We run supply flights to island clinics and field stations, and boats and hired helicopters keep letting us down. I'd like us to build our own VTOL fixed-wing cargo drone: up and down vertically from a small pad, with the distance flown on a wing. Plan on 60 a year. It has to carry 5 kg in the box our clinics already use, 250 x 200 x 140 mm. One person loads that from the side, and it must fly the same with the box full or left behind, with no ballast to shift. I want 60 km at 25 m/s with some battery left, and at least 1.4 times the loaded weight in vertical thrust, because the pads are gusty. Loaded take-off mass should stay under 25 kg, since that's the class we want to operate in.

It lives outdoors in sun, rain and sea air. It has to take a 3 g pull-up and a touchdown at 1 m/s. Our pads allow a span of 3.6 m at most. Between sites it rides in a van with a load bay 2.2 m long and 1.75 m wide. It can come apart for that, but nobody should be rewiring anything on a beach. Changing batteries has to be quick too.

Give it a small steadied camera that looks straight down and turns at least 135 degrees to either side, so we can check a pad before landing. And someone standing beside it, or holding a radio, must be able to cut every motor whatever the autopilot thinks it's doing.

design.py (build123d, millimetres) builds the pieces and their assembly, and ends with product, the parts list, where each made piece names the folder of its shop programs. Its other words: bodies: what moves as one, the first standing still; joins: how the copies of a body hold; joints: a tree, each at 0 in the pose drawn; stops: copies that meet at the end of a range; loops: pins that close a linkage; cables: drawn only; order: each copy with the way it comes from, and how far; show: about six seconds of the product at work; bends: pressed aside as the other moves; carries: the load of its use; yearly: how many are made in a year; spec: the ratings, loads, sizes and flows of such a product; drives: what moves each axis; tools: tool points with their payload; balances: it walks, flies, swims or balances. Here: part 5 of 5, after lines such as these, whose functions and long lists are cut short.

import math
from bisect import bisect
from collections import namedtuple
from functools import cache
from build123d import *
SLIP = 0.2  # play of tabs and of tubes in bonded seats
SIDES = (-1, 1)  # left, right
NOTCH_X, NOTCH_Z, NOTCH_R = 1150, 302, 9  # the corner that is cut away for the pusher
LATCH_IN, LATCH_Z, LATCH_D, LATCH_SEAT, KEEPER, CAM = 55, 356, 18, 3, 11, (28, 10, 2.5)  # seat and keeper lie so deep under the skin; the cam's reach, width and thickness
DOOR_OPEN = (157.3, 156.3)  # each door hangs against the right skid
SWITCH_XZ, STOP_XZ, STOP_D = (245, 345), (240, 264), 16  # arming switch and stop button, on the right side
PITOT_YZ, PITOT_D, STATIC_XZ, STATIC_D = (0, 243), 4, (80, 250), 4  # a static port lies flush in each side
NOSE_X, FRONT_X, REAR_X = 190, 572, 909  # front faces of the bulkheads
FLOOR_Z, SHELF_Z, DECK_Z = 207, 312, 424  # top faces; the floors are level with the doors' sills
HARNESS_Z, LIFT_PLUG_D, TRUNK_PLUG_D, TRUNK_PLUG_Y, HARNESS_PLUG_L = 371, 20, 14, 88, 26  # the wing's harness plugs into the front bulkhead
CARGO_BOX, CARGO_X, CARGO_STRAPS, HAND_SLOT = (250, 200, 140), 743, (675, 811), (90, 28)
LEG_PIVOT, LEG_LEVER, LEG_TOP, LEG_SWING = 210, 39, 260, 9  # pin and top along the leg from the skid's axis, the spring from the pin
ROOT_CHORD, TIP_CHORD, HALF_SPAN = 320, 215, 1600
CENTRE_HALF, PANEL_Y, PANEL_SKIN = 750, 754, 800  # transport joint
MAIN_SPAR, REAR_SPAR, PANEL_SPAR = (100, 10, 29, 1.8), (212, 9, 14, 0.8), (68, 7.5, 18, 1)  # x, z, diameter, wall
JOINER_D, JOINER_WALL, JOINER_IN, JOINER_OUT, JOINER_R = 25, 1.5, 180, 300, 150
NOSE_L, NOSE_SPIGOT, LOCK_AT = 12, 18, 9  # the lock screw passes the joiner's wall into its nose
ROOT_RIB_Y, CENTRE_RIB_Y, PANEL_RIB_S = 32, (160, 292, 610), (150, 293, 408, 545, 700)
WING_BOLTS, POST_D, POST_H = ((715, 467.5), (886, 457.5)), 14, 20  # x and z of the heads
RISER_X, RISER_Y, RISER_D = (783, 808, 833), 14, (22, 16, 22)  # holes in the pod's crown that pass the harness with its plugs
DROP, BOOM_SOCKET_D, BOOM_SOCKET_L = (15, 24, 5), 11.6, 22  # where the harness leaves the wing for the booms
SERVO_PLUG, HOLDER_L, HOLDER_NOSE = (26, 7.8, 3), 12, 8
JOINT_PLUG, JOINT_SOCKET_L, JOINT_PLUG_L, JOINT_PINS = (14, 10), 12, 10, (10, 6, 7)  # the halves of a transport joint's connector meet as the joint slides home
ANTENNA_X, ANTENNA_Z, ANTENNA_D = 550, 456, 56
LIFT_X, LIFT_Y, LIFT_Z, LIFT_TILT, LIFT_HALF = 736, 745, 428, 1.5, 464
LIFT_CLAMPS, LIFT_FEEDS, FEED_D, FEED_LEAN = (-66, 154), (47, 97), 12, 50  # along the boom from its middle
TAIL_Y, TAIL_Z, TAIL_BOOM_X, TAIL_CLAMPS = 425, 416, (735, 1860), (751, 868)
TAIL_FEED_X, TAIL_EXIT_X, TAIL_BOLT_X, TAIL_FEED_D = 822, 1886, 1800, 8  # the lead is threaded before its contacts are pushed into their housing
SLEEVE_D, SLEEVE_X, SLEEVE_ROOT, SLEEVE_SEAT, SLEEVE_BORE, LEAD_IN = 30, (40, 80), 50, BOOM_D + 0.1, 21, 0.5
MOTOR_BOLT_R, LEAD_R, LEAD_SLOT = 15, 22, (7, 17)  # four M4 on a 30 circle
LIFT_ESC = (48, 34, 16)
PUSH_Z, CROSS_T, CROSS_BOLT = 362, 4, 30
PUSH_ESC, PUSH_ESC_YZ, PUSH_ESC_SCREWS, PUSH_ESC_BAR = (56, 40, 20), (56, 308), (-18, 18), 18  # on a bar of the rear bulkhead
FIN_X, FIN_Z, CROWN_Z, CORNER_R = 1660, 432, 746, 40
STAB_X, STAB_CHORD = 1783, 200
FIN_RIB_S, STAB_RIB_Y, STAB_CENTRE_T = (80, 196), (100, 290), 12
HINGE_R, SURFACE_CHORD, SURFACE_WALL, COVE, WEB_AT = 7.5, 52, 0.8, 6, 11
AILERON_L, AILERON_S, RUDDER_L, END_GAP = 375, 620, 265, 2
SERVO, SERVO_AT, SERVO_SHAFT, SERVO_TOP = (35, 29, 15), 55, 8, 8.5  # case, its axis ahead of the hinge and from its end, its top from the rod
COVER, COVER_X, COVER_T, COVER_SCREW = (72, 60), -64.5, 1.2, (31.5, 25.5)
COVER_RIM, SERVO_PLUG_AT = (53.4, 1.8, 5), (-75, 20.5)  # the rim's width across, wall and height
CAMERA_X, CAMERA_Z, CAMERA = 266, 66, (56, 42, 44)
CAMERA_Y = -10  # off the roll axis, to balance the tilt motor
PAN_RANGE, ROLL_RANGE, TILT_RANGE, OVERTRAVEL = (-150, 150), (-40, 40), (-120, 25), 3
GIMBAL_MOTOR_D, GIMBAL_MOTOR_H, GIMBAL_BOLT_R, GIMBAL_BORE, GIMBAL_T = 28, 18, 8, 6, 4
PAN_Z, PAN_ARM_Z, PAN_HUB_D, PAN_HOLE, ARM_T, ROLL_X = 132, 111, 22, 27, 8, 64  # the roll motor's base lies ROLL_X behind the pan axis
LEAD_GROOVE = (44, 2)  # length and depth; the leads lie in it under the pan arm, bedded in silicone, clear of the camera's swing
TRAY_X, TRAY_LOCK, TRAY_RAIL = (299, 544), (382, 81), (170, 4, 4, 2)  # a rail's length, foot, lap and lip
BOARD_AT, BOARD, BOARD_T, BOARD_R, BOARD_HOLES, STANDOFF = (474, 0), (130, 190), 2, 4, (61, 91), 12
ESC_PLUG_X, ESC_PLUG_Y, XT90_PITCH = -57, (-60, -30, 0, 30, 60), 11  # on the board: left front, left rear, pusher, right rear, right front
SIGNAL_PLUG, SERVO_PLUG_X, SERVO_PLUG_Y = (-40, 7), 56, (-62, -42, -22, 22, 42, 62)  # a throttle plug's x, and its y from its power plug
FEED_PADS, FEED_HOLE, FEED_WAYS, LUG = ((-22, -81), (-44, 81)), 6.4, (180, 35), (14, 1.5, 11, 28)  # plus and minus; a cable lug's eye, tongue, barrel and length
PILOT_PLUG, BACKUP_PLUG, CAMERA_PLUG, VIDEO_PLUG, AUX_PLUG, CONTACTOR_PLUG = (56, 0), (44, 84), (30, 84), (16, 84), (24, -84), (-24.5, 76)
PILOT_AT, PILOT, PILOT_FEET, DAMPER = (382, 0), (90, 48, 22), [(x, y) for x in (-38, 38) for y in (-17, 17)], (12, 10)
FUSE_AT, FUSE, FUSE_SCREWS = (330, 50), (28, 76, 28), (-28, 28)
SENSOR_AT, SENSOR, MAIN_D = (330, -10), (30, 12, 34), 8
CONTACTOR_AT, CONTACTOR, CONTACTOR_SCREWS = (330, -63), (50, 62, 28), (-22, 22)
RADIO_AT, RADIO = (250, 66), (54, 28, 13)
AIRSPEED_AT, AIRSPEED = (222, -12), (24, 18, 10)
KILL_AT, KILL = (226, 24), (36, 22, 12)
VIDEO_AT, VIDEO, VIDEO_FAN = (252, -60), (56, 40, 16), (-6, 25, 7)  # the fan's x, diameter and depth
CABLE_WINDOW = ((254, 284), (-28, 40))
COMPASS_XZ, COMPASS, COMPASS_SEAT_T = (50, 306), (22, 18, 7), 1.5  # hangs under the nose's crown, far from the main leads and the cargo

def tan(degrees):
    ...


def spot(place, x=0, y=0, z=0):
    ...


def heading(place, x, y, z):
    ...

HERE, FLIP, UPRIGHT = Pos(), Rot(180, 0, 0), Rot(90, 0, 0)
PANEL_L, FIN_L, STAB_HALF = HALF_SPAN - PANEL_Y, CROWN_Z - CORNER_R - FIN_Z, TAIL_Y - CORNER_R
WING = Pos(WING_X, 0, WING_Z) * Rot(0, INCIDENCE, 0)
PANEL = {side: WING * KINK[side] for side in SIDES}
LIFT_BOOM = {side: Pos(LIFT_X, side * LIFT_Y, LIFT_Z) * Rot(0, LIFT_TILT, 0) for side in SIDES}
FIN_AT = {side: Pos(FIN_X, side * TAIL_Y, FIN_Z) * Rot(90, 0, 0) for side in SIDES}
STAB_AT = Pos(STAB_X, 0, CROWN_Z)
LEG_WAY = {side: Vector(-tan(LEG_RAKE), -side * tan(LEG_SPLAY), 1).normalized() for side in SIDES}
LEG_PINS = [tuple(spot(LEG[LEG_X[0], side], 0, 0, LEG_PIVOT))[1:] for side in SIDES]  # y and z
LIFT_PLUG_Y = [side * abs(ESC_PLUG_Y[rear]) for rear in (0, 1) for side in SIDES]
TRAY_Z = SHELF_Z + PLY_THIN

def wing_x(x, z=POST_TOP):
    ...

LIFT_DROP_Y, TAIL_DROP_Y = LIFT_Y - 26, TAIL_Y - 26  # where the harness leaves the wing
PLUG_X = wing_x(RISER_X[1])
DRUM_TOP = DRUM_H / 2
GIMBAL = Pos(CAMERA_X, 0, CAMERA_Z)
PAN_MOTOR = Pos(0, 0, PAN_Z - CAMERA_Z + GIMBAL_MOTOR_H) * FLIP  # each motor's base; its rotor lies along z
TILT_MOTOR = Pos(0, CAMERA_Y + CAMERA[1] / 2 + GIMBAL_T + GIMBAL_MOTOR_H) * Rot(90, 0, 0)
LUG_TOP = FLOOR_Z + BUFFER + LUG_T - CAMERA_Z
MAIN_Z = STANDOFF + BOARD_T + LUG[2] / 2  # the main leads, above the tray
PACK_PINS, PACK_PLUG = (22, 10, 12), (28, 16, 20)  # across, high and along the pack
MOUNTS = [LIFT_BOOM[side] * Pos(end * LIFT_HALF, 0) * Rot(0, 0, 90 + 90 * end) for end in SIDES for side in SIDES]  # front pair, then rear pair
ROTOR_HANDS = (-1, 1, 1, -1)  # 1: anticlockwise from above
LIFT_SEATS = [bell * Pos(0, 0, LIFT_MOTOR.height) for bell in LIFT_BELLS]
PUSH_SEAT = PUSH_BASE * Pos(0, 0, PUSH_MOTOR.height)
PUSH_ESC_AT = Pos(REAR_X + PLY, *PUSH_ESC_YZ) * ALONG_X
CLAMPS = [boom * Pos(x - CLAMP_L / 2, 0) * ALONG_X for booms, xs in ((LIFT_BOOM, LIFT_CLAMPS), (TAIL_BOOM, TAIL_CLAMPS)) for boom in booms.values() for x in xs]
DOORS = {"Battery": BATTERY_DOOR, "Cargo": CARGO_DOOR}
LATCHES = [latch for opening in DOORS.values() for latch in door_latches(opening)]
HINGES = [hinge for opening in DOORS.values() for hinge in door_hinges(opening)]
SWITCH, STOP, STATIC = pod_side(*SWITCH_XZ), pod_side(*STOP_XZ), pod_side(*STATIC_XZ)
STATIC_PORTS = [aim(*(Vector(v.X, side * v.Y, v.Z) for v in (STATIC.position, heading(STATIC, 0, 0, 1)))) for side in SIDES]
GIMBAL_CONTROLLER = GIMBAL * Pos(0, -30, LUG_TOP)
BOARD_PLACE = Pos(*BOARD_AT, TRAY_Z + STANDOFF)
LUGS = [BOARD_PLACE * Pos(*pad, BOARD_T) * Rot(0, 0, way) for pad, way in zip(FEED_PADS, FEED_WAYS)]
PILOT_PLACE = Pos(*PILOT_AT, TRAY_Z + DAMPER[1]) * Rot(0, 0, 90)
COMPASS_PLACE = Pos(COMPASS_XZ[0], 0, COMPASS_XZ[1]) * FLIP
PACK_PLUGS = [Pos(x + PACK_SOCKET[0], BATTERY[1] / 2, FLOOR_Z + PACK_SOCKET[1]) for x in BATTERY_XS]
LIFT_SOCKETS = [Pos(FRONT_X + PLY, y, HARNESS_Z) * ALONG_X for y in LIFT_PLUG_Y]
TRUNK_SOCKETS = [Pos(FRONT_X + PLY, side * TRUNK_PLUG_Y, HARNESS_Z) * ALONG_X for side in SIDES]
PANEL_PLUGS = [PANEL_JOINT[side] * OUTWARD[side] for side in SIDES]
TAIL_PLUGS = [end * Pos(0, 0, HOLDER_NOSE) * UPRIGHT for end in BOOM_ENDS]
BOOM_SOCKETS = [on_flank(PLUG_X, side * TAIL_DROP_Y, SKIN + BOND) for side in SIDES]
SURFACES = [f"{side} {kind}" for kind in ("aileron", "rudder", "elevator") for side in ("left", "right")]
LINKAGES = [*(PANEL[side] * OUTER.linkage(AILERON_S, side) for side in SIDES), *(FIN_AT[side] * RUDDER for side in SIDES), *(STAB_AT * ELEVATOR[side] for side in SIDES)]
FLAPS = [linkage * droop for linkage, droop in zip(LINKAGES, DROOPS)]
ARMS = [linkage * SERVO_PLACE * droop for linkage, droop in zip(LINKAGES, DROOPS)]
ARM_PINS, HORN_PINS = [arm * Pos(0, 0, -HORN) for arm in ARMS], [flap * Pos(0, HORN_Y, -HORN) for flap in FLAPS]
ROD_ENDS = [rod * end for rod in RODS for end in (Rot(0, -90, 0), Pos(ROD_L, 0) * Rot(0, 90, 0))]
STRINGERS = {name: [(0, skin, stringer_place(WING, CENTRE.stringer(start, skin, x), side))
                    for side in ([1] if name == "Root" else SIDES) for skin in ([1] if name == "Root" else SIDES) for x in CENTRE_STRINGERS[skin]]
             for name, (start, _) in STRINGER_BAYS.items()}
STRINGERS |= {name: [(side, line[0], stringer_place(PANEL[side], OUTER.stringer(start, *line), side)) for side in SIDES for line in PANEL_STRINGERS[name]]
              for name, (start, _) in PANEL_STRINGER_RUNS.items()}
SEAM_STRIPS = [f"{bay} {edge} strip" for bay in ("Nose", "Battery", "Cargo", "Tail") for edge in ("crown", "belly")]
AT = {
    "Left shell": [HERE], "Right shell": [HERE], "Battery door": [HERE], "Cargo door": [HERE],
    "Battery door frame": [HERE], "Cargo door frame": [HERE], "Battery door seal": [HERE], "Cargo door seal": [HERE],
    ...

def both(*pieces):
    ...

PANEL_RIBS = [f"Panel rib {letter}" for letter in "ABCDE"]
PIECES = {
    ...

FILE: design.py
    **{name: {"bought": size} for size, names in {
        "ISO4762 M6x60": ["Front wing bolt"], "ISO4762 M6x50": ["Rear wing bolt"], "ISO4762 M5x25": ["Yoke bolt"], "ISO4762 M4x16": ["Clamp screw"], "ISO4762 M6x12": ["Lug screw"],
        "ISO4762 M4x20": ["Cross plate screw"], "ISO4762 M4x12": ["Sleeve screw"], "ISO4762 M4x8": ["Lift motor screw"], "ISO4762 M3x14": ["Rotor screw"],
        "ISO4762 M2.5x20": ["Pan arm screw"], "ISO4762 M2.5x8": ["Gimbal screw"], "ISO4762 M2.5x6": ["Cradle screw"],
        "ISO7380 M5x16": ["Panel lock screw"], "ISO7380 M4x40": ["Tail bolt"], "ISO7380 M3x5": ["Locating screw"],
        "ISO7380 M3x16": ["Horn bolt"], "ISO7380 M3x12": ["Controller screw"], "ISO7380 M3x10": ["Arm screw"], "ISO10642 M3x10": ["Tray screw"], "ISO7040 M6": ["Lug nut"],
        "ISO7380 M3x8": ["Floor screw"], "ISO7380 M3x6": ["Lid screw", "Board screw"], "ISO10642 M5x16": ["Saddle screw"], "ISO10642 M4x8": ["Pusher motor screw"],
        "TAPPING 2.2x6.5": ["Cover screw", "Servo screw"], "ISO7040 M5": ["Yoke nut"], "ISO10511 M4": ["Tail nut"], "ISO10511 M3": ["Horn nut"], "DIN466 M3": ["Buffer nut"],
        "ISO7089 M5": ["Yoke washer"], "ISO2338 3x6": ["Clamp dowel", "Spar dowel"], "ISO2338 3x20": ["Door hinge pin"], "ISO2338 3x35": ["Joiner pin"],
        "ISO4035 M3": ["Pushrod nut"], "ROD M3x30": ["Pushrod"]}.items() for name in names},
}


def copies(name, *numbers):
    """Names of a piece's copies; all of them if no number is given."""
    return [f"{name}-{k}" for k in numbers or range(1, len(AT[name]) + 1)]


def share(k, count):
    """The numbers of the kth set of so many copies."""
    return range((k - 1) * count + 1, k * count + 1)


def axis_of(place, way=(0, 0, 1)):
    return {"at": list(place.position), "axis": list(heading(place, *way))}


# ---------------------------------------------------------------- Bodies, joints and drives

LIFTS = ("left front rotor", "right front rotor", "left rear rotor", "right rear rotor")
ROTORS = ("Clockwise rotor-1", "Anticlockwise rotor-1", "Anticlockwise rotor-2", "Clockwise rotor-2")
FLAP_COPIES = copies("Aileron") + copies("Rudder") + copies("Elevator")
THROWS = (20, 20, 25, 25, 25, 25)

BODIES = {"frame": [], "pusher": ["Pusher motor bell-1", "Pusher propeller-1", "Propeller washer-1", "Spinner nut-1"],
          "pan": ["Gimbal rotor-1", "Pan arm-1", "Gimbal stator-2", *copies("Pan arm screw"), *copies("Gimbal screw", 4, 5, 6)],
          "roll": ["Gimbal rotor-2", "Roll arm-1", "Gimbal stator-3", *copies("Gimbal screw", *range(7, 13))],
          "tilt": ["Gimbal rotor-3", "Camera cradle-1", "Camera-1", *copies("Cradle screw")]}
JOINTS = [{"name": "pusher", "type": "hinge", "on": "frame", "moves": "pusher", **axis_of(PUSH_SEAT)},
          {"name": "camera pan", "type": "hinge", "on": "frame", "moves": "pan", **axis_of(GIMBAL), "range": list(PAN_RANGE)},
          {"name": "camera roll", "type": "hinge", "on": "pan", "moves": "roll", **axis_of(GIMBAL, (1, 0, 0)), "range": list(ROLL_RANGE)},
          {"name": "camera tilt", "type": "hinge", "on": "roll", "moves": "tilt", **axis_of(GIMBAL, (0, 1, 0)), "range": list(TILT_RANGE)}]
DRIVES = [{"joint": "pusher", "by": ["Pusher motor windings-1", "Pusher motor bell-1"], "rated": 2.5, "peak": 3, "speed": 7200 * 6},
          *({"joint": f"camera {axis}", "by": [f"Gimbal stator-{k}", f"Gimbal rotor-{k}"], "rated": 0.05, "peak": 0.08, "speed": 90} for k, axis in enumerate(("pan", "roll", "tilt"), 1))]
LOOPS, STOPS, BENDS = [], [], []
# The pusher gives 0.05 N m an ampere, a lift motor 0.056. With 5 kg of cargo and the harness the aircraft takes off at 29 kg:
# hover takes 2.2 N m at 5100 rpm; 3.2 N m give 103 N a rotor, 1.45 times that weight in all.
for k, (name, seat, hand, rotor) in enumerate(zip(LIFTS, LIFT_SEATS, ROTOR_HANDS, ROTORS), 1):
    BODIES[name] = [f"Lift motor bell-{k}", rotor, f"Rotor plate-{k}", *copies("Rotor screw", *share(k, 4))]
    JOINTS.append({"name": name, "type": "hinge", "on": "frame", "moves": name, **axis_of(seat, (0, 0, -hand))})
    DRIVES.append({"joint": name, "by": [f"Lift motor windings-{k}", f"Lift motor bell-{k}"], "rated": 2.4, "peak": 3.2, "speed": 6200 * 6})
for k, (name, flap, throw) in enumerate(zip(SURFACES, FLAP_COPIES, THROWS), 1):
    arm, rod = f"{name} servo", f"{name} rod"
    BODIES[arm] = [f"Servo output-{k}", f"Arm screw-{k}", f"Rod end ball-{2 * k - 1}"]
    BODIES[rod] = [f"Pushrod-{k}", *copies("Rod end", *share(k, 2)), *copies("Pushrod nut", *share(k, 2))]
    BODIES[name] = [flap, f"Horn bolt-{k}", f"Horn nut-{k}", f"Rod end ball-{2 * k}"]
    JOINTS += [{"name": arm, "type": "hinge", "on": "frame", "moves": arm, **axis_of(ARMS[k - 1], (0, 1, 0)), "range": [-throw, throw]},
               {"name": rod, "type": "hinge", "on": arm, "moves": rod, **axis_of(ARM_PINS[k - 1], (0, 1, 0))},
               {"name": name, "type": "hinge", "on": "frame", "moves": name, **axis_of(FLAPS[k - 1], (0, 1, 0))}]
    LOOPS.append({"between": [rod, name], **axis_of(HORN_PINS[k - 1], (0, 1, 0))})
    DRIVES.append({"joint": arm, "by": [f"Servo case-{k}", f"Servo output-{k}"], "rated": 0.5, "peak": 1.5, "speed": 400})
for k, (side, name) in enumerate(zip(SIDES, ("left gear", "right gear")), 1):
    BODIES[name] = [f"Skid-{k}", *(copy for piece in ("Leg", "Skid tee", "Skid plug") for copy in copies(piece, *share(k, 2)))]
    JOINTS.append({"name": name, "type": "hinge", "on": "frame", "moves": name, "at": [FRONT_X, *LEG_PINS[k - 1]], "axis": [side, 0, 0], "range": [0, LEG_SWING], "holds_by": "load"})
    STOPS += [{"joint": name, "at": angle, "between": [f"Leg-{2 * k - 1}", "Leg yoke-1"]} for angle in (0, LEG_SWING)]
    BENDS += [[f"Leg spring-{n}", f"Leg-{n}"] for n in share(k, 2)]
for k, (bay, angle, rest) in enumerate(zip(DOORS, DOOR_OPEN, ("Skid-2", "Skid tee-3")), 1):
    name, latches = f"{bay.lower()} door", {f"{bay.lower()} {end} latch": n for end, n in zip(("front", "rear"), share(k, 2))}
    BODIES[name] = [f"{bay} door-1", *copies("Latch housing", *share(k, 2)), *copies("Door hinge pin", *share(k, 2))]
    JOINTS.append({"name": name, "type": "hinge", "on": "frame", "moves": name, **axis_of(HINGES[2 * k - 1], (-1, 0, 0)), "range": [0, angle],
                   "after": dict.fromkeys(latches, 90), "holds_by": [f"Latch cam-{2 * k}", f"{bay} door frame-1"]})
    STOPS.append({"joint": name, "at": angle, "between": [f"{bay} door-1", rest]})
    for latch, n in latches.items():
        BODIES[latch] = [f"Latch cam-{n}"]
        JOINTS.append({"name": latch, "type": "hinge", "on": name, "moves": latch, **axis_of(LATCHES[n - 1]), "range": [0, 90], "holds_by": [f"Latch cam-{n}", f"Latch housing-{n}"]})


# ---------------------------------------------------------------- Joins

# "glue" is epoxy, but toughened methacrylate on ASA, foam tape under seals and small electronics, thermal tape on top of the lift controllers,
#   and a bead of silicone on the hinge wires
# Screws are A4 stainless, and go into plain metal threads with medium thread locker, for which no join is listed

def joins(kind, firsts, seconds):
    return [[a, b, kind] for a in firsts for b in seconds]


def ones(*names):
    return [f"{name}-1" for name in names]


def stringers_of(wing, skin):
    return [f"{name} stringer-{k}" for name, lines in STRINGERS.items() for k, line in enumerate(lines, 1) if line[:2] == (wing, skin)]


SHELLS, CENTRE_SKINS, STAB_SKINS = ones(*both("shell")), ones("Centre upper skin", "Centre lower skin"), ones("Tailplane upper skin", "Tailplane lower skin")
CENTRE_RIBS = [copy for name in ("Root rib", "Centre rib", "Tail boom rib", "Lift boom rib") for copy in copies(name)]
BOOMS = ones(*both("lift boom")) + copies("Tail boom")
JOINS = [
    *joins("glue", SHELLS, ones("Nose bulkhead", "Front bulkhead", "Rear bulkhead", "Firewall ring", "Tail deck", "Nose cap", "Wing saddle", "Antenna pad", *SEAM_STRIPS)), [*SHELLS, "glue"],
    *([port, shell, "glue"] for shell, port in zip(SHELLS, copies("Static port"))), ["Wing saddle-1", "Saddle seal-1", "glue"],
    *joins("glue", ones("Battery floor", "Shelf") + copies("Battery beam") + copies("Shelf beam"), ones("Nose bulkhead", "Front bulkhead")),
    *joins("glue", ones("Cargo floor", "Wing deck") + copies("Deck beam") + copies("Cargo beam"), ones("Front bulkhead", "Rear bulkhead")),
    *joins("glue", ones("Wing deck"), copies("Deck beam") + copies("Wing post")),
    *joins("glue", ones("Battery floor"), copies("Battery beam") + copies("Load guide", 1, 2, 3, 4)), *joins("glue", ones("Cargo floor"), copies("Cargo beam") + copies("Load guide", 5, 6)),
    *joins("glue", ones("Front bulkhead"), copies("Lift socket") + copies("Trunk socket")),
    *([socket, plug, "press"] for kind in ("Lift", "Trunk") for socket, plug in zip(copies(f"{kind} socket"), copies(f"{kind} plug"))),
    *joins("glue", ones("Wing deck"), copies("Deck nut") + ones("Harness tie")), *joins("glue", ones("Firewall"), copies("Nut plate", 1, 2, 3, 4) + ones("Firewall ring")),
    *joins("glue", ones("Right shell"), ones("Battery door frame", "Cargo door frame", "Inlet hood")), ["Nose cap-1", "Pitot tube-1", "glue"], ["Nose crown strip-1", "Compass-1", "glue"],
    *(join for k, bay in enumerate(DOORS, 1) for join in (
        [f"{bay} door frame-1", f"{bay} door seal-1", "glue"], *joins("glue", ones(f"{bay} door"), BODIES[f"{bay.lower()} door"][1:]),
        [f"Battery-{k}", f"Pack plug-{k}", "press"], [f"Battery strap-{k}", f"Battery-{k}", "tie"], [f"Battery strap-{k}", "Battery floor-1", "glue"])),
    ["Antenna pad-1", "Satellite receiver-1", "glue"], ["Gimbal base-1", "Gimbal controller-1", "glue"],
    *joins("glue", ones("Shelf"), ones("Radio", "Airspeed sensor", "Kill receiver", "Video transmitter") + copies("Shelf beam") + copies("Tray rail") + copies("Nut plate", 5)),
    ["Avionics tray-1", "Current sensor-1", "glue"], *joins("glue", copies("Damper"), ones("Avionics tray", "Autopilot")),
    *joins("tie", copies("Cargo strap"), ones("Cargo box")), *joins("glue", copies("Cargo strap"), ones("Cargo floor")),
    *joins("glue", CENTRE_SKINS[:1], stringers_of(0, 1)), *joins("glue", CENTRE_SKINS[1:], stringers_of(0, -1)), *joins("glue", CENTRE_SKINS, ones("Centre nose strip")),
    *joins("press", copies("Bolt cap"), CENTRE_SKINS[:1]),
    *joins("glue", CENTRE_RIBS, CENTRE_SKINS + ones("Main spar", "Rear spar")), [*CENTRE_SKINS, "glue"],
    *joins("glue", CENTRE_SKINS[1:], copies("Boom socket")), *joins("press", copies("Wing grommet"), CENTRE_SKINS[1:]),
    *([f"Hinge lug-{k}", web, "glue"] for k, web in enumerate(copies("Aileron web") + copies("Fin web") + copies("Tailplane web"), 1)),
    *([cover, plug, "glue"] for cover, plug in zip(copies("Servo cover"), copies("Servo plug"))),
    *joins("glue", copies("Tailplane rib") + ones("Tailplane centre rib", *both("corner")), STAB_SKINS + ones("Tailplane spar")), [*STAB_SKINS, "glue"],
    *joins("glue", STAB_SKINS, copies("Tailplane web") + copies("Tailplane nose strip")), *joins("glue", STAB_SKINS[1:], copies("Servo frame", 5, 6)),
    *(join for k, cap in enumerate(copies("Clamp cap")) for join in ([cap, BOOMS[k // 2], "clamp"], [cap, f"Clamp dowel-{k + 1}", "glue"])),
]
for k in range(1, 5):
    JOINS += [[f"Leg yoke-{2 - k % 2}", f"Leg spring-{k}", "glue"], [f"Leg pin-{k}", f"Leg yoke-{2 - k % 2}", "snap"],
              [f"Leg-{k}", f"Skid tee-{k}", "glue"], [f"Skid tee-{k}", f"Skid-{(k + 1) // 2}", "glue"],
              [f"Skid plug-{k}", f"Skid-{(k + 1) // 2}", "press"], [f"Motor mount-{k}", BOOMS[1 - k % 2], "clamp"],
              [f"Lift controller-{k}", f"Mount lid-{k}", "glue"], [f"Lift boom grommet-{k}", BOOMS[(k - 1) // 2], "press"]]
for k, hand in enumerate(("Left", "Right"), 1):
    skins, fin_skins = ones(f"{hand} upper skin", f"{hand} lower skin"), [f"Fin left skin-{k}", f"Fin right skin-{k}"]
    cap, tip, corner = ones(f"{hand} root cap", f"{hand} wing tip", f"{hand} corner")
    ribs = [f"{name}-{k}" for name in PANEL_RIBS]
    JOINS += [*joins("glue", [cap, tip, *ribs], [*skins, f"Panel spar-{k}"]), [*skins, "glue"], *joins("glue", skins, [f"{hand} hinge block-1", f"{hand} nose strip-1", f"Aileron web-{k}"]),
              *joins("glue", skins[:1], stringers_of(SIDES[k - 1], 1)), *joins("glue", skins[1:], stringers_of(SIDES[k - 1], -1)),
              *joins("glue", [f"Joiner-{k}"], [cap, *ribs[:2], f"Joiner nose-{k}", f"Joiner pin-{k}"]), [cap, f"Rear pin-{k}", "glue"], [skins[1], f"Servo frame-{k}", "glue"],
              *joins("glue", [f"Fin socket-{k}", corner, f"Lower fin rib-{k}", f"Upper fin rib-{k}"], [*fin_skins, f"Fin spar-{k}"]), [*fin_skins, "glue"],
              *joins("glue", fin_skins, [f"Fin web-{k}", f"Fin nose strip-{k}"]), [fin_skins[1], f"Servo frame-{k + 2}", "glue"], *joins("press", [f"Boom plug-{k}", f"Tail boom grommet-{k}"], [f"Tail boom-{k}"]),
              [tip, f"Aileron hinge wire-{k}", "glue"], *joins("glue", [corner], [f"Long hinge wire-{k}", f"Rudder hinge wire-{k}"]),
              *joins("glue", [f"Lift boom rib-{k}"], [f"Joint socket-{k}", f"Spar dowel-{k}"]), [cap, f"Joint plug-{k}", "glue"],
              *joins("glue", [f"Plug holder-{k}"], [f"Tail boom-{k}", f"Joint socket-{k + 2}"]), [f"Fin socket-{k}", f"Joint plug-{k + 2}", "glue"], [f"Boom plug-{k + 2}", f"Fin socket-{k}", "press"]]


# ---------------------------------------------------------------- Order of assembly

UP, UNDER, AFT, AHEAD, RIGHT, LEFT = (0, 0, 1), (0, 0, -1), (1, 0, 0), (-1, 0, 0), (0, 1, 0), (0, -1, 0)
ASIDE = {-1: LEFT, 1: RIGHT}

def put(names, way=UP, travel=30, place=HERE):
    return [{"put": [names] if isinstance(names, str) else names, "from": list(heading(place, *way)), "travel": travel}]


def fit(name, *numbers, travel=25):
    """Screws, nuts and the like, each along its own z."""
    steps = {}
    for copy in copies(name, *numbers):
        way = heading(AT[name][int(copy.rpartition("-")[2]) - 1], 0, 0, 1)
        steps.setdefault(tuple(round(v, 5) for v in way), []).append(copy)
    return [{"put": names, "from": list(way), "travel": travel} for way, names in steps.items()]


def group(name, first, steps, way=UP, travel=30, place=HERE):
    """Built aside on its first piece, then put in as one."""
    return [{"group": name, "steps": [{"put": [first] if isinstance(first, str) else first}, *steps]}, *put(f"@{name}", way, travel, place)]


def yoke_steps(k):
    return (group(f"yoke {k}", f"Leg yoke-{k}", fit("Leg spring", k, k + 2, travel=45), AHEAD) + fit("Yoke washer", *share(k, 3)) + fit("Yoke bolt", *share(k, 3), travel=30)
            + fit("Yoke washer", *share(k + 2, 3), travel=12) + fit("Yoke nut", *share(k, 3), travel=12))


def skid_steps(k, side):
    """The legs are pushed up into the yokes; their pins go in by hand, through a door and a window in the floor."""
    steps = [step for n in share(k, 2) for step in put(f"Skid tee-{n}", AHEAD if n % 2 else AFT, 180) + fit("Leg", n, travel=30)]
    return (group(f"skid {k}", f"Skid-{k}", steps + fit("Skid plug", *share(k, 2)), tuple(-LEG_WAY[side]), 110)
            + [{"put": [pin], "path": [[-60, 0, 0], [0, -side * 20, 0], [0, 0, 90], [0, 300, 0]]} for pin in copies("Leg pin", *share(k, 2))])


def door_steps(k, bay):
    """A door is hooked in behind its keepers, swung shut and pinned."""
    latches = [step for n in share(k, 2) for step in put([f"Latch housing-{n}", f"Latch cam-{n}"], UNDER, 20, LATCHES[n - 1])]
    hook = {**axis_of(LATCHES[2 * k - 1] * Pos(CAM[0] - 5, 0, -KEEPER)), "axis": list(AFT), "angle": 6}
    return [{"group": f"{bay} door", "steps": [{"put": [f"{bay} door-1"]}, *latches]}, {"put": [f"@{bay} door"], "turn": hook, "path": [[0, 3, -9], [0, 60, 0]]},
            *put(copies("Door hinge pin", *share(k, 2)), AHEAD)]


def stringer_steps(wing):
    """Each is laid into its notches, square to its skin."""
    steps = {}
    for name, lines in STRINGERS.items():
        for k, (part, _, place) in enumerate(lines, 1):
            if part == wing:
                steps.setdefault(tuple(round(v, 4) for v in heading(place, 0, -1, 0)), []).append(f"{name} stringer-{k}")
    return [{"put": names, "from": list(way), "travel": 20} for way, names in steps.items()]


def motor_copies(name, k):
    return [f"{name} {part}-{k}" for part in ("base", "windings", "bell")] + copies(f"{name} bearing", *share(k, 2))


def gimbal_motor(k):
    return [f"Gimbal stator-{k}", f"Gimbal rotor-{k}"]


def lift_unit_steps(k):
    mount = MOUNTS[k - 1]
    lid = group(f"lid {k}", f"Mount lid-{k}", put(f"Lift controller-{k}", UNDER, 10, mount), UP, 30, mount)
    steps = put(motor_copies("Lift motor", k), UNDER, 20, mount) + fit("Lift motor screw", *share(k, 4), travel=40)
    return group(f"lift unit {k}", f"Motor mount-{k}", steps, AHEAD, 50, mount) + fit("Locating screw", k) + fit("Sleeve screw", *share(k, 2)) + lid + fit("Lid screw", *share(k, 3))


def control_steps(k, wire):
    """A control surface, its servo and its pushrod."""
    linkage = LINKAGES[k - 1]
    servo = put([f"Servo case-{k}", f"Servo output-{k}"], UP, 35, FLAPS[k - 1] if k > 2 else linkage) + fit("Servo screw", *share(k, 2), travel=10)
    servo += put(f"Servo plug-{k}", UP, 20, linkage)
    ends = [step for n in share(k, 2) for step in put(f"Pushrod nut-{n}", UP, 14, ROD_ENDS[n - 1]) + put([f"Rod end-{n}", f"Rod end ball-{n}"], UP, 12, ROD_ENDS[n - 1])]
    return (put(f"Hinge lug-{k}", AFT, 70, linkage) + put(FLAP_COPIES[k - 1], AFT, 70, linkage) + fit(*wire, travel=AILERON_L + 70)
            + group(f"servo {k}", f"Servo cover-{k}", servo, UNDER, 25, linkage) + fit("Cover screw", *share(k, 4))
            + group(f"pushrod {k}", f"Pushrod-{k}", ends, UNDER, 20, linkage) + fit("Arm screw", k) + fit("Horn bolt", k) + fit("Horn nut", k))


def skin_with_frames(skin, numbers, place):
    frames = [step for k in numbers for step in put(f"Servo frame-{k}", UP, 30, LINKAGES[k - 1])]
    return group(skin.lower().replace("-", " "), skin, frames, UNDER, 40, place)


def panel_steps(k, side, hand):
    panel, out = PANEL[side], ASIDE[side]
    steps = (put(f"Rear pin-{k}", ASIDE[-side], 45, WING) + put(f"Joint plug-{k}", ASIDE[-side], 20, WING)
             + group(f"joiner {k}", f"Joiner-{k}", put(f"Joiner nose-{k}", ASIDE[-side], 25, WING) + fit("Joiner pin", k, travel=40), ASIDE[-side], JOINER_OUT + 15, panel)
             + put(f"Panel spar-{k}", out, 20, panel)
             + [step for name, s in zip(PANEL_RIBS, PANEL_RIB_S) for step in put(f"{name}-{k}", out, PANEL_SKIN - s + 10, panel)]
             + put(f"{hand} wing tip-1", out, 20, panel) + stringer_steps(side) + put(f"{hand} nose strip-1", AHEAD, 20, panel)
             + skin_with_frames(f"{hand} lower skin-1", [k], panel)
             + put(f"{hand} hinge block-1", UP, 40, panel) + put(f"Aileron web-{k}", UP, 40, LINKAGES[k - 1]) + put(f"{hand} upper skin-1", UP, 40, panel)
             + control_steps(k, ("Aileron hinge wire", k)))
    return group(f"panel {k}", f"{hand} root cap-1", steps, out, JOINER_IN + NOSE_L + 20, WING) + fit("Panel lock screw", k)


def fin_steps(k, side, hand):
    steps = (put(f"Fin spar-{k}") + put(f"Lower fin rib-{k}", UP, 220) + put(f"Upper fin rib-{k}", UP, 100) + put(f"{hand} corner-1")
             + put(f"Joint plug-{k + 2}", AFT, 110) + fit("Boom plug", k + 2) + put(f"Fin nose strip-{k}", AHEAD)
             + skin_with_frames(f"Fin right skin-{k}", [k + 2], FIN_AT[side]) + put(f"Fin web-{k}", UP, 30, LINKAGES[k + 1]) + put(f"Fin left skin-{k}", LEFT))
    return group(f"fin {k}", f"Fin socket-{k}", steps, ASIDE[side], 30)


def clamp_steps(k):
    return [step for n in share(k, 2) for step in group(f"cap {n}", f"Clamp cap-{n}", fit("Clamp dowel", n), LEFT, 20, CLAMPS[n - 1])] + fit("Clamp screw", *share(k, 4))


def boom_fittings(k):
    if k < 3:
        return fit("Lift boom grommet", *share(k, 2))
    return fit("Tail boom grommet", k - 2) + group(f"tail plug {k - 2}", f"Plug holder-{k - 2}", put(f"Joint socket-{k}", AFT), AFT)


def threaded_on(names, frame, half):
    """Ribs, slid onto their spar from its right end, lead-in first."""
    placed = sorted(((frame.inverse() * at).position.Y, copy) for name in names for at, copy in zip(AT[name], copies(name)))
    return [step for y, copy in placed for step in put(copy, RIGHT, half - y + 20, frame)]


HANDS = list(zip((1, 2), SIDES, ("Left", "Right")))
ORDER = [
    {"put": ["Front bulkhead-1"]}, *yoke_steps(1), *fit("Lift socket"), *fit("Trunk socket"),
    *group("battery floor", "Battery floor-1", put(copies("Battery beam"), UNDER) + put(copies("Load guide", 1, 2)) + put(copies("Load guide", 3, 4)) + put(copies("Buffer")) + fit("Floor screw")
           + group("gimbal base", "Gimbal base-1", put(gimbal_motor(1), UNDER) + fit("Gimbal screw", 1, 2, 3, travel=80) + put("Gimbal controller-1"), UP, 90) + fit("Buffer nut"), AHEAD),
    *group("shelf", "Shelf-1", put(copies("Shelf beam"), UNDER) + fit("Nut plate", 5) + put(copies("Tray rail") + ones("Radio", "Airspeed sensor", "Kill receiver", "Video transmitter")), AHEAD),
    *put("Nose bulkhead-1", AHEAD), *group("cargo floor", "Cargo floor-1", put(copies("Cargo beam"), UNDER) + put(copies("Load guide", 5, 6)), AFT),
    *group("wing deck", "Wing deck-1", fit("Deck nut") + put(copies("Deck beam") + ones("Harness tie"), UNDER), AFT),
    *group("rear bulkhead", "Rear bulkhead-1", yoke_steps(2) + put("Pusher controller-1", AFT) + fit("Controller screw"), AFT, 70),
    *group("left shell", "Left shell-1", put(ones(*SEAM_STRIPS), RIGHT) + put("Compass-1", UNDER, 15) + put("Static port-1", UNDER, 10, STATIC_PORTS[0]), LEFT, 160),
    *group("firewall", "Firewall-1", fit("Nut plate", 1, 2, 3, 4) + put("Firewall ring-1", AHEAD), RIGHT, 100), *put("Tail deck-1", RIGHT, 80),
    *group("nose cap", "Nose cap-1", put("Pitot tube-1", AHEAD, 70), RIGHT, 60),
    *group("right shell", "Right shell-1",
           [step for k, bay in enumerate(DOORS, 1) for step in group(f"door frame {k}", f"{bay} door frame-1", put(f"{bay} door seal-1", RIGHT), LEFT, 150)]
           + put("Inlet hood-1", RIGHT) + put("Static port-2", UNDER, 10, STATIC) + fit("Arming switch") + fit("Switch nut") + fit("Stop button", travel=35) + fit("Stop nut", travel=30), RIGHT, 160),
    *skid_steps(1, -1), *skid_steps(2, 1),
    *put("Antenna pad-1"), *put("Satellite receiver-1"), *fit("Wing post", travel=45), *put("Wing saddle-1"), *put("Saddle seal-1"),

    *group("gimbal arms", "Roll arm-1", put(gimbal_motor(2), AFT) + fit("Gimbal screw", 10, 11, 12, travel=12)
           + group("tilt motor", gimbal_motor(3), put("Camera cradle-1", LEFT) + fit("Cradle screw", 1, 2, 3, travel=12), LEFT, 50) + fit("Gimbal screw", 7, 8, 9)
           + put("Pan arm-1", AFT) + fit("Gimbal screw", 4, 5, 6), UNDER, 40),
    *fit("Pan arm screw", travel=30), *put("Camera-1", AHEAD, 80), *fit("Cradle screw", 4, 5),
    *group("pusher motor", "Cross plate-1", put(motor_copies("Pusher motor", 1), AFT) + fit("Pusher motor screw"), AFT, 80), *fit("Cross plate screw", travel=70),

    *group("avionics", "Avionics tray-1", put(ones("Fuse holder", "Current sensor", "Contactor") + copies("Damper")) + put("Autopilot-1")
           + group("power board", "Power board-1", put(copies("Standoff"), UNDER) + fit("Board screw") + fit("Cable lug") + fit("Lug screw") + fit("Lug nut"))
           + fit("Tray screw"), RIGHT, 260),
    {"put": ["Tray lock-1"], "path": [[0, 0, 16], [0, 100, 0]]},

    *group("centre wing", "Main spar-1", threaded_on(("Root rib", "Centre rib", "Tail boom rib", "Lift boom rib"), WING, CENTRE_HALF) + fit("Spar dowel")
           + put("Rear spar-1", LEFT, 2 * CENTRE_HALF + 20) + stringer_steps(0) + put("Centre nose strip-1", AHEAD, 20, WING)
           + group("centre lower skin", "Centre lower skin-1", fit("Boom socket", travel=30) + put(copies("Wing grommet"), UNDER, 10, WING), UNDER, 40, WING)
           + put("Centre upper skin-1", UP, 40, WING) + put("Joint socket-1", LEFT, 40, WING) + put("Joint socket-2", RIGHT, 40, WING)
           + [step for n, clamp in enumerate(CLAMPS, 1) for step in put(f"Clamp saddle-{n}", LEFT, 20, clamp)] + fit("Saddle screw"), UP, 60),
    *fit("Front wing bolt", travel=70), *fit("Rear wing bolt", travel=70), *fit("Bolt cap"),
    *({"put": [plug], "path": [[45, 0, 0], [0, 0, -40], [0, 300, 0]]} for plug in copies("Lift plug") + copies("Trunk plug")),
    *(step for k, boom in enumerate(BOOMS, 1) for step in group(f"boom {k}", boom, boom_fittings(k), LEFT, 30, CLAMPS[2 * k - 1]) + clamp_steps(k)), *fit("Boom plug", 1, 2),
    *(step for k in range(1, 5) for step in lift_unit_steps(k)),

    *group("tail", "Tailplane spar-1", threaded_on(("Tailplane centre rib", "Tailplane rib"), STAB_AT, STAB_HALF)
           + [step for hand in HANDS for step in fin_steps(*hand)] + put(copies("Tailplane nose strip"), AHEAD) + skin_with_frames("Tailplane lower skin-1", [5, 6], STAB_AT)
           + put(copies("Tailplane web"), UP, 30, LINKAGES[4]) + put("Tailplane upper skin-1")
           + [step for k in (1, 2) for step in control_steps(k + 2, ("Rudder hinge wire", k)) + control_steps(k + 4, ("Long hinge wire", k))], AFT, 240),
    *fit("Tail bolt", travel=45), *fit("Tail nut"),
    *(step for hand in HANDS for step in panel_steps(*hand)),

    *put(copies("Battery") + ones("Cargo box"), RIGHT, 280), *put(copies("Pack plug"), RIGHT),
    *({"put": [strap], "in_place": "threaded"} for strap in copies("Battery strap") + copies("Cargo strap")),
    *(step for k, bay in enumerate(DOORS, 1) for step in door_steps(k, bay)),
    *(step for k, rotor in enumerate(ROTORS, 1) for step in put(rotor, UP, 20, LIFT_SEATS[k - 1]) + fit("Rotor plate", k) + fit("Rotor screw", *share(k, 4))),
    *put("Pusher propeller-1", AFT, 45), *fit("Propeller washer"), *fit("Spinner nut"),
]


# ---------------------------------------------------------------- Harness

def lead(d, colour, *corners, cores=1):
    """A cable through its corners, each bent to a little over three diameters. A corner is a point on the frame, or (body, point)."""
    bodies, points = zip(*((c[0], Vector(c[1])) if isinstance(c, tuple) and isinstance(c[0], str) else ("frame", Vector(c)) for c in corners))
    ways = [(b - a).normalized() for a, b in zip(points, points[1:])]
    through = [[bodies[0], points[0], ways[0]]]
    for k in range(1, len(points) - 1):
        room = [(0.98 if end in (0, len(points) - 1) else 0.49) * (points[k] - points[end]).length for end in (k - 1, k + 1)]
        back = min(3.2 * d * max(tan(ways[k - 1].get_angle(ways[k]) / 2), 0.2), *room)
        through += [[bodies[k], points[k] - ways[k - 1] * back, ways[k - 1]], [bodies[k], points[k] + ways[k] * back, ways[k]]]
    through.append([bodies[-1], points[-1], ways[-1]])
    return {"d": d, "cores": cores, "finish": f"{colour} rubber", "through": [[body, list(point), list(way)] for body, point, way in through]}


def off_board(x, y, height):
    """The first two corners of a lead that rises from the power board."""
    return spot(BOARD_PLACE, x, y, BOARD_T), spot(BOARD_PLACE, x, y, BOARD_T + height)


def shifted(points, x, y, z):
    return [Vector(p) + Vector(x, y, z) for p in points]


def power_leads(way, side=1):
    """Plus and minus in 10 AWG, and the throttle lead, side by side."""
    return [lead(4, "red", *shifted(way, 1.5, -1.4, -1.6 * side)), lead(4, "black", *shifted(way, -1.5, 1.4, 1.6 * side)), lead(2, "white", *shifted(way, -2.5, -1.5 * side, 3.2), cores=2)]


def board_leads(y, *way):
    """The same three from the board to the front bulkhead, and on."""
    height = HARNESS_Z - TRAY_Z - STANDOFF - BOARD_T
    way = [(FRONT_X - 40, y, HARNESS_Z), *way]
    return [*(lead(4, colour, *off_board(ESC_PLUG_X, y + side * XT90_PITCH / 2, height), *shifted(way, 0, 2.5 * side, 0)) for colour, side in zip(("red", "black"), SIDES)),
            lead(2, "white", *off_board(SIGNAL_PLUG[0], y + SIGNAL_PLUG[1], height + 4), *shifted(way, 0, 0, 4), cores=2)]


def to_wing(socket, x, side, lane):
    """From a plug on the front bulkhead, along under the deck and up into the wing."""
    z = spot(WING, wing_x(x), 0, MAIN_SPAR[1]).Z
    return [spot(socket, 0, 0, HARNESS_PLUG_L), spot(socket, 0, 0, HARNESS_PLUG_L + 14), (WING_BOLTS[0][0] - 30, side * RISER_Y, lane), (x, side * RISER_Y, lane), (x, side * RISER_Y, z)], z


def lift_leads(k):
    """The phase leads are long enough to lift the lid."""
    side, rear, mount, socket = SIDES[k % 2], k // 2, MOUNTS[k], LIFT_SOCKETS[k]
    boom, feed, under = LIFT_BOOM[side], LIFT_FEEDS[rear], DRUM_TOP - LIFT_ESC[2]
    rise, z = to_wing(socket, RISER_X[2 * rear], side, DECK_Z - 22 - 24 * rear)
    middle = spot(boom, feed)
    way = [*rise, (middle.X, side * (LIFT_Y - (z - middle.Z) * tan(FEED_LEAN)), z), middle, spot(mount, SLEEVE_X[1], 0, 0), spot(mount, SLEEVE_X[0], 0, 3), spot(mount, LIFT_ESC[0] / 2 - 5, 0, 4)]
    phases = [lead(3, "blue", *(spot(mount, x, y, z) for x, z in ((13, under + 1), (5, under - 4), (-LEAD_R, under - 4), (-LEAD_R, -DRUM_TOP - 6)))) for y in (-4, 0, 4)]
    return board_leads(LIFT_PLUG_Y[k], spot(socket, 0, 0, -14)) + power_leads(way, side) + phases


def servo_leads(k, side):
    """Flat three-core leads to aileron, rudder and elevator of one side, with a plug at each transport joint and under each servo cover."""
    trunk = TRUNK_SOCKETS[k]
    rise, z = to_wing(trunk, RISER_X[1], side, DECK_Z - 34)
    x, y, back, front = RISER_X[1], side * TAIL_Y, -JOINT_SOCKET_L, SLIP + JOINT_PLUG_L
    flat = lambda *corners: lead(1.3, "orange", *corners, cores=3)

    def from_board(n, lane, *onward):
        start = off_board(SERVO_PLUG_X, side * SERVO_PLUG_Y[-n], 26)
        return [flat(*start, spot(trunk, lane, 0, -22), spot(trunk, lane, 0, -14)), flat(*shifted(rise, lane, 0, lane / 2), *onward)]

    def to_servo(n, *way):
        """On to the plug on the cover, with slack to lift the cover out; then the servo's own lead."""
        at, (px, py), top = lambda *p: spot(LINKAGES[n], *p), SERVO_PLUG_AT, COVER_T + SERVO_PLUG[2] - HINGE_R
        return [flat(*way, at(-108, -24, 6), at(-34, -24, 6), at(-34, py + 3, 6), at(px + 9, py, 6), at(px + 9, py, top)),
                flat(at(px - 9, py, top), at(px - 9, py, 3), at(-96, py - 6, 3), at(-96, -14, 3), at(SERVO_SHAFT - SERVO[0] - SERVO_AT, -14, 3))]

    plug, panel = PANEL_PLUGS[k], lambda x, s: spot(PANEL[side], x, side * s, 8)
    leads = [*from_board(1, 0, (x, side * (LIFT_Y - 70), z), spot(plug, 0, back - 12), spot(plug, 0, back)),
             *to_servo(k, spot(plug, 0, front), panel(PLUG_X, 30), panel(PLUG_X - 20, 130), panel(PLUG_X - 26, 300), panel(122, 410), panel(96, AILERON_S - 85))]
    socket, plug = BOOM_SOCKETS[k], TAIL_PLUGS[k]
    corner = [(FIN_X + 152, y, FIN_Z + 66), (FIN_X + 152, y, FIN_Z + FIN_L - 30), (FIN_X + 162, y, FIN_Z + FIN_L + 16), (STAB_X + 48, side * (STAB_HALF + 16), CROWN_Z), (STAB_X + 48, side * (STAB_RIB_Y[1] - 30), CROWN_Z)]
    for n, aside, onward in ((2, 0.9, [(FIN_X + 160, y + 0.9, FIN_Z + 70)]), (3, -0.9, corner)):
        low = -BOOM_SOCKET_L + 4 + aside
        boom = [(TAIL_FEED_X + 14, side * (TAIL_Y - 14), TAIL_Z + 22), (TAIL_FEED_X, y, TAIL_Z + 22), (TAIL_FEED_X, y, TAIL_Z), (TAIL_BOLT_X - 40, y, TAIL_Z + 6), (TAIL_BOLT_X + 10, y, TAIL_Z + 6)]
        leads += [*from_board(n, 3 * aside, (x + 3 * aside, side * (TAIL_DROP_Y - 40), z), spot(socket, aside, 0, 17), spot(socket, aside, 0, 6)),
                  flat(spot(socket, BOOM_SOCKET_D / 2, 0, low), spot(socket, 26, 0, low), *shifted(boom, 0, aside, 0), spot(plug, aside, back - 20), spot(plug, aside, back)),
                  *to_servo(k + 2 * n - 2, spot(plug, aside, front), *shifted([(TAIL_EXIT_X, y, TAIL_Z), (TAIL_EXIT_X, y, FIN_Z + 25)], 0, aside, 0), *onward)]
    return leads


def pusher_leads():
    esc = lambda *p: spot(PUSH_ESC_AT, *p)
    way = [(FRONT_X + 35, 0, HARNESS_Z), (FRONT_X + 75, 0, DECK_Z - 24), (REAR_X - 55, 0, DECK_Z - 24), (REAR_X - 18, 0, HARNESS_Z - 8), (REAR_X + 4, 0, HARNESS_Z - 8),  # clear of the cargo
           esc(0, PUSH_ESC[1] / 2 + 30, 10), esc(0, PUSH_ESC[1] / 2, 10)]
    phases = [lead(4, "blue", esc(-PUSH_ESC[0] / 2, y, 10), esc(-PUSH_ESC[0] / 2 - 26, y, 10), (NOTCH_X - 60, y, PUSH_Z - LEAD_R), (NOTCH_X + CROSS_T + 6, y, PUSH_Z - LEAD_R)) for y in (-4.2, 0, 4.2)]
    return board_leads(0, *way) + phases


def battery_leads():
    """4 AWG: the packs in series, then fuse, current sensor, contactor and board; and the avionics' own feed from ahead of them."""
    z, x, out = TRAY_Z + MAIN_Z, FUSE_AT[0], PACK_PLUG[2] - 7
    pole = lambda k, sign, up=0: spot(PACK_PLUGS[k], 7 * sign, out, PACK_PLUG[1] / 2 + up)
    barrel = lambda k, on=0: spot(LUGS[k], LUG[3] + on, 0, LUG[2] / 2)
    top = TRAY_Z + FUSE[2]
    return [lead(MAIN_D, "red", pole(0, -1), pole(0, -1, 14), (x, pole(0, 0).Y, z), (x, FUSE_AT[1] + FUSE[1] / 2, z)),
            lead(MAIN_D, "black", pole(0, 1), pole(0, 1, 30), pole(1, -1, 30), pole(1, -1)),
            lead(MAIN_D, "black", pole(1, 1), pole(1, 1, 14), barrel(1, 38), barrel(1)),
            lead(MAIN_D, "red", (x, FUSE_AT[1] - FUSE[1] / 2, z), (x, CONTACTOR_AT[1] + CONTACTOR[1] / 2, z)),
            lead(MAIN_D, "red", (CONTACTOR_AT[0] + CONTACTOR[0] / 2, barrel(0).Y, z), barrel(0)),
            lead(3, "red", (x, FUSE_AT[1] + 24, top - 3), (x, FUSE_AT[1] + 24, top + 24), (x + 60, AUX_PLUG[1] + 6, top + 24), *off_board(*AUX_PLUG, 38)[::-1], cores=2)]


def avionics_leads():
    over, (drop_x, drop_y) = TRAY_Z + 64, map(sum, CABLE_WINDOW)
    pilot = lambda x, y: [spot(PILOT_PLACE, x, y, over - PILOT_PLACE.position.Z), spot(PILOT_PLACE, x, y, PILOT[2] - 3)]
    rising = lambda at, size, x, y=0, base=SHELF_Z, z=over: [(at[0] + x, at[1] + y, base + size[2] - 3), (at[0] + x, at[1] + y, z)]
    board = lambda plug: off_board(*plug, over - TRAY_Z - STANDOFF - BOARD_T)
    drop = lambda y, z: (drop_x / 2, drop_y / 2 + y, z)  # through the shelf
    gimbal = lambda x: [spot(GIMBAL_CONTROLLER, x, -7, 30), spot(GIMBAL_CONTROLLER, x, -7, 4)]
    barb = lambda y: [(AIRSPEED_AT[0] - 6, AIRSPEED_AT[1] + y, SHELF_Z + z) for z in (AIRSPEED[2] + 24, AIRSPEED[2] + 5)]
    tee = Vector(STATIC_XZ[0] + 30, 10, STATIC_XZ[1] + 20)
    hoses = [lead(3, "clear", (59, *PITOT_YZ), (100, *PITOT_YZ), (NOSE_X - 20, AIRSPEED_AT[1] - 4, SHELF_Z + 34), *barb(-4)),
             lead(3, "clear", tee, (NOSE_X - 20, AIRSPEED_AT[1] + 4, SHELF_Z + 34), *barb(4)),
             *(lead(3, "clear", spot(port, 0, 0, -9), spot(port, 0, 0, -24), tee) for port in STATIC_PORTS)]
    return [lead(4, "grey", *board(PILOT_PLUG), *pilot(39, 0), cores=14), lead(2, "red", *board(BACKUP_PLUG), *pilot(-39, 0), cores=2),
            lead(2, "black", *rising(RADIO_AT, RADIO, 18), *pilot(30, 18), cores=4),
            lead(2, "black", *rising(AIRSPEED_AT, AIRSPEED, 7), *pilot(-10, 18), cores=4),
            lead(2, "black", *rising(SENSOR_AT, SENSOR, 0, 0, TRAY_Z), *pilot(-30, -18), cores=3),
            lead(2, "black", spot(SWITCH, 0, 0, -18), spot(SWITCH, 0, 0, -40), (TRAY_X[0], 30, over), *pilot(10, 18), cores=2),
            lead(2.5, "black", (ANTENNA_X, RISER_Y, ANTENNA_Z), (ANTENNA_X, RISER_Y, DECK_Z - 10), *pilot(10, -18), cores=4),
            lead(2, "black", *(spot(COMPASS_PLACE, x, 0, COMPASS[2] + z) for x, z in ((6, -3), (6, 12), (40, 12))), (NOSE_X - 20, -30, over - 20), (NOSE_X + 40, -30, over), *pilot(-10, -18), cores=4),
            lead(2, "black", *board(CONTACTOR_PLUG), *rising(CONTACTOR_AT, CONTACTOR, 12, 20, TRAY_Z)[::-1], cores=2),
            lead(2, "yellow", *rising(CONTACTOR_AT, CONTACTOR, -12, 20, TRAY_Z, over - 14), *rising(KILL_AT, KILL, 10, -5, z=over - 14)[::-1], cores=3),
            lead(2, "yellow", *rising(KILL_AT, KILL, 10, 5, z=SHELF_Z + 26), drop(24, SHELF_Z + 26), drop(24, STOP_XZ[1]), spot(STOP, 0, 0, -45), spot(STOP, 0, 0, -28), cores=2),
            lead(3, "black", *board(VIDEO_PLUG), *rising(VIDEO_AT, VIDEO, 20, -10)[::-1], cores=2),
            lead(3, "black", *board(CAMERA_PLUG), drop(-14, over), drop(-14, SHELF_Z - 30), *gimbal(-5), cores=2),
            lead(2, "grey", *pilot(-30, 18)[::-1], drop(-24, over), drop(-24, SHELF_Z - 30), *gimbal(5), cores=6), *hoses]


def gimbal_leads():
    """Through the hollow shafts, which pass their 5 mm plugs: from the controller to each motor and to the camera, and the picture from there to the transmitter."""
    under, back, out = PAN_ARM_Z - CAMERA_Z, ROLL_X - GIMBAL_MOTOR_H - ARM_T - 3, TILT_MOTOR.position.Y
    video, window = GIMBAL.inverse() * Pos(VIDEO_AT[0] + 20, VIDEO_AT[1] + 10, SHELF_Z + VIDEO[2]), SHELF_Z + VIDEO[2] + 12 - CAMERA_Z
    picture = [("frame", tuple(point)) for point in (spot(video, 0, 0, -3), spot(video, 0, 0, 12), (0, 0, window))]
    way = [("frame", (0, -19, LUG_TOP + 4)), ("frame", (0, 0, LUG_TOP + 4)), ("frame", (0, 0, PAN_MOTOR.position.Z)),
           *(("pan", (x, 0, under + LEAD_GROOVE[1] / 2)) for x in (0, LEAD_GROOVE[0] - 4)), ("pan", (ROLL_X - 14, 0, under - 10)), ("pan", (ROLL_X + ARM_T + 3, 0, under - 10)), ("pan", (ROLL_X + ARM_T + 3, 0, 0)), ("pan", (ROLL_X, 0, 0)),
           ("roll", (back, 0, 0)), ("roll", (back, out - 15, 0)), ("roll", (20, out - 12, 0)), ("roll", (20, out + ARM_T + 3, 0)), ("roll", (0, out + ARM_T + 3, 0)), ("roll", (0, out, 0)), ("tilt", (0, CAMERA_Y + CAMERA[1] / 2, 0))]
    return [lead(1.2, "black", *((body, spot(GIMBAL, *point)) for body, point in corners), cores=6) for corners in (*(way[:count] for count in (3, 9, 15, 16)), picture + way[2:])]


def pose(angles, seconds=0.7, turns=0, push=0):
    return {"move": {**angles, **dict.fromkeys(LIFTS, 360 * turns), "pusher": 360 * push}, "seconds": seconds, "steady": True}


def controls(roll, yaw, pitch):
    return {f"{name} servo": angle for name, angle in zip(SURFACES, (roll, -roll, yaw, yaw, pitch, pitch))}


product = {
    "name": "VTOL fixed-wing cargo drone",
    "yearly": 60,
    "pieces": PIECES,
    "bodies": BODIES,
    "joins": JOINS,
    "joints": JOINTS,
    "stops": STOPS,
    "bends": BENDS,
    "loops": LOOPS,
    "drives": DRIVES,
    "balances": True,
    "tools": [{"on": "Cargo floor-1", "at": [CARGO_X, 0, FLOOR_Z], "payload_kg": 5}],
    "carries": [{"on": ["Cargo floor-1"], "newtons": 50}],

    # 44.4 V, 120 A in hover, 175 A in transition, 310 A with all five drives at their peak: two plugged packs in series (their plugs are the isolator),
    #   300 A fuse, Hall current sensor, contactor, power board; 4 AWG with 200 C insulation, bolted lugs.
    #   Each of the five speed controllers: 60 A peak; a 70 A 58 V fuse on the board, XT90, 10 AWG PTFE and a throttle lead; three phase leads to its motor.
    #   The wing's harness, four lift leads and two servo trunks, plugs into the front bulkhead, inside the cargo door.
    # Stop: the contactor's 12 V enable loop runs through the radio stop receiver's contact and the stop button outside the pod. Either cuts all five drives,
    #   whatever the autopilot does. The packs are plugged in and the doors shut with the button pressed. The arming switch is an input of the autopilot.
    #   The contactor makes that 12 V from its input stud and a doubled minus lead to the board, apart from the camera's rail; three cores take 12 V and minus
    #   to the stop receiver and bring the loop back.
    # Avionics: a 10 A fuse ahead of main fuse and contactor feeds six regulators on the board, each behind a fuse of its own, so braking motors don't reach them.
    #   7.4 V, three rails of 4 A, each for two servos of 2 A peak (left aileron and elevator, right ones, both rudders); three-core leads.
    #   5 V 2 A twice, to the autopilot's two inputs; the first lead also brings its eleven outputs back. From the autopilot: radio,
    #     satellite receiver, compass, air data sensor (pitot tube, and two static ports on a tee) and current sensor.
    #   12 V 3 A: video transmitter and gimbal controller; from that the three gimbal motors with their encoders, and the camera.
    # Unlike leads have unlike plugs on the board: 12 V JST XH 2, servos XH 3, contactor's minus XH 4, throttles PH 2, avionics feed VH 3,
    #   autopilot PHD 14, and its second 5 V a latching Micro-Fit 3.0 of 2 poles.
    # The harness runs in braided sleeve where it passes the pod's walls
    "cables": [*battery_leads(), *(cable for k in range(4) for cable in lift_leads(k)), *pusher_leads(),
               *(cable for k, side in enumerate(SIDES) for cable in servo_leads(k, side)), *avionics_leads(), *gimbal_leads()],
    "order": ORDER,
    "show": [
        pose({"camera pan": 90, "camera tilt": -50, "camera roll": 20}, 1.2, turns=3),
        pose({"camera pan": -90, "camera tilt": -90, "camera roll": -20}, 1.2, turns=6),
        pose({"camera pan": 0, "camera tilt": 0, "camera roll": 0}, 1.2, turns=8, push=2),
        pose(controls(20, 25, 25), 0.8, turns=8, push=5),
        pose(controls(-20, -25, -25), 1, turns=8, push=8),
        pose(controls(0, 0, 0), 0.5, turns=8, push=10),
        pose(dict.fromkeys(("cargo front latch", "cargo rear latch"), 90), 0.4, turns=8, push=10),
        pose({"cargo door": DOOR_OPEN[1]}, 0.8, turns=8, push=10)],
    "spec": {"grams": 20000,
             "size": [1985, 2 * HALF_SPAN, 757], "volts": 44.4,
             "loads": [*({"on": mount, "newtons": 110, "way": list(UP)} for mount in copies("Motor mount", 1, 4)),  # full thrust
                       {"on": "Cross plate-1", "newtons": 75, "way": list(AHEAD)},
                       {"on": "Panel spar-2", "newtons": 150, "way": list(UP), "at": list(spot(PANEL[1], PANEL_SPAR[0], 360, PANEL_SPAR[1]))},  # pulling 3 g
                       {"on": "Tailplane spar-1", "newtons": 75, "way": list(UNDER)},  # full elevator at 30 m/s
                       {"on": "Cargo floor-1", "newtons": 309, "way": list(UNDER)}, {"on": "Battery floor-1", "newtons": 371, "way": list(UNDER)},  # landing at 6.3 g
                       {"on": "Skid tee-1", "newtons": 445, "way": list(UP)}]},
}
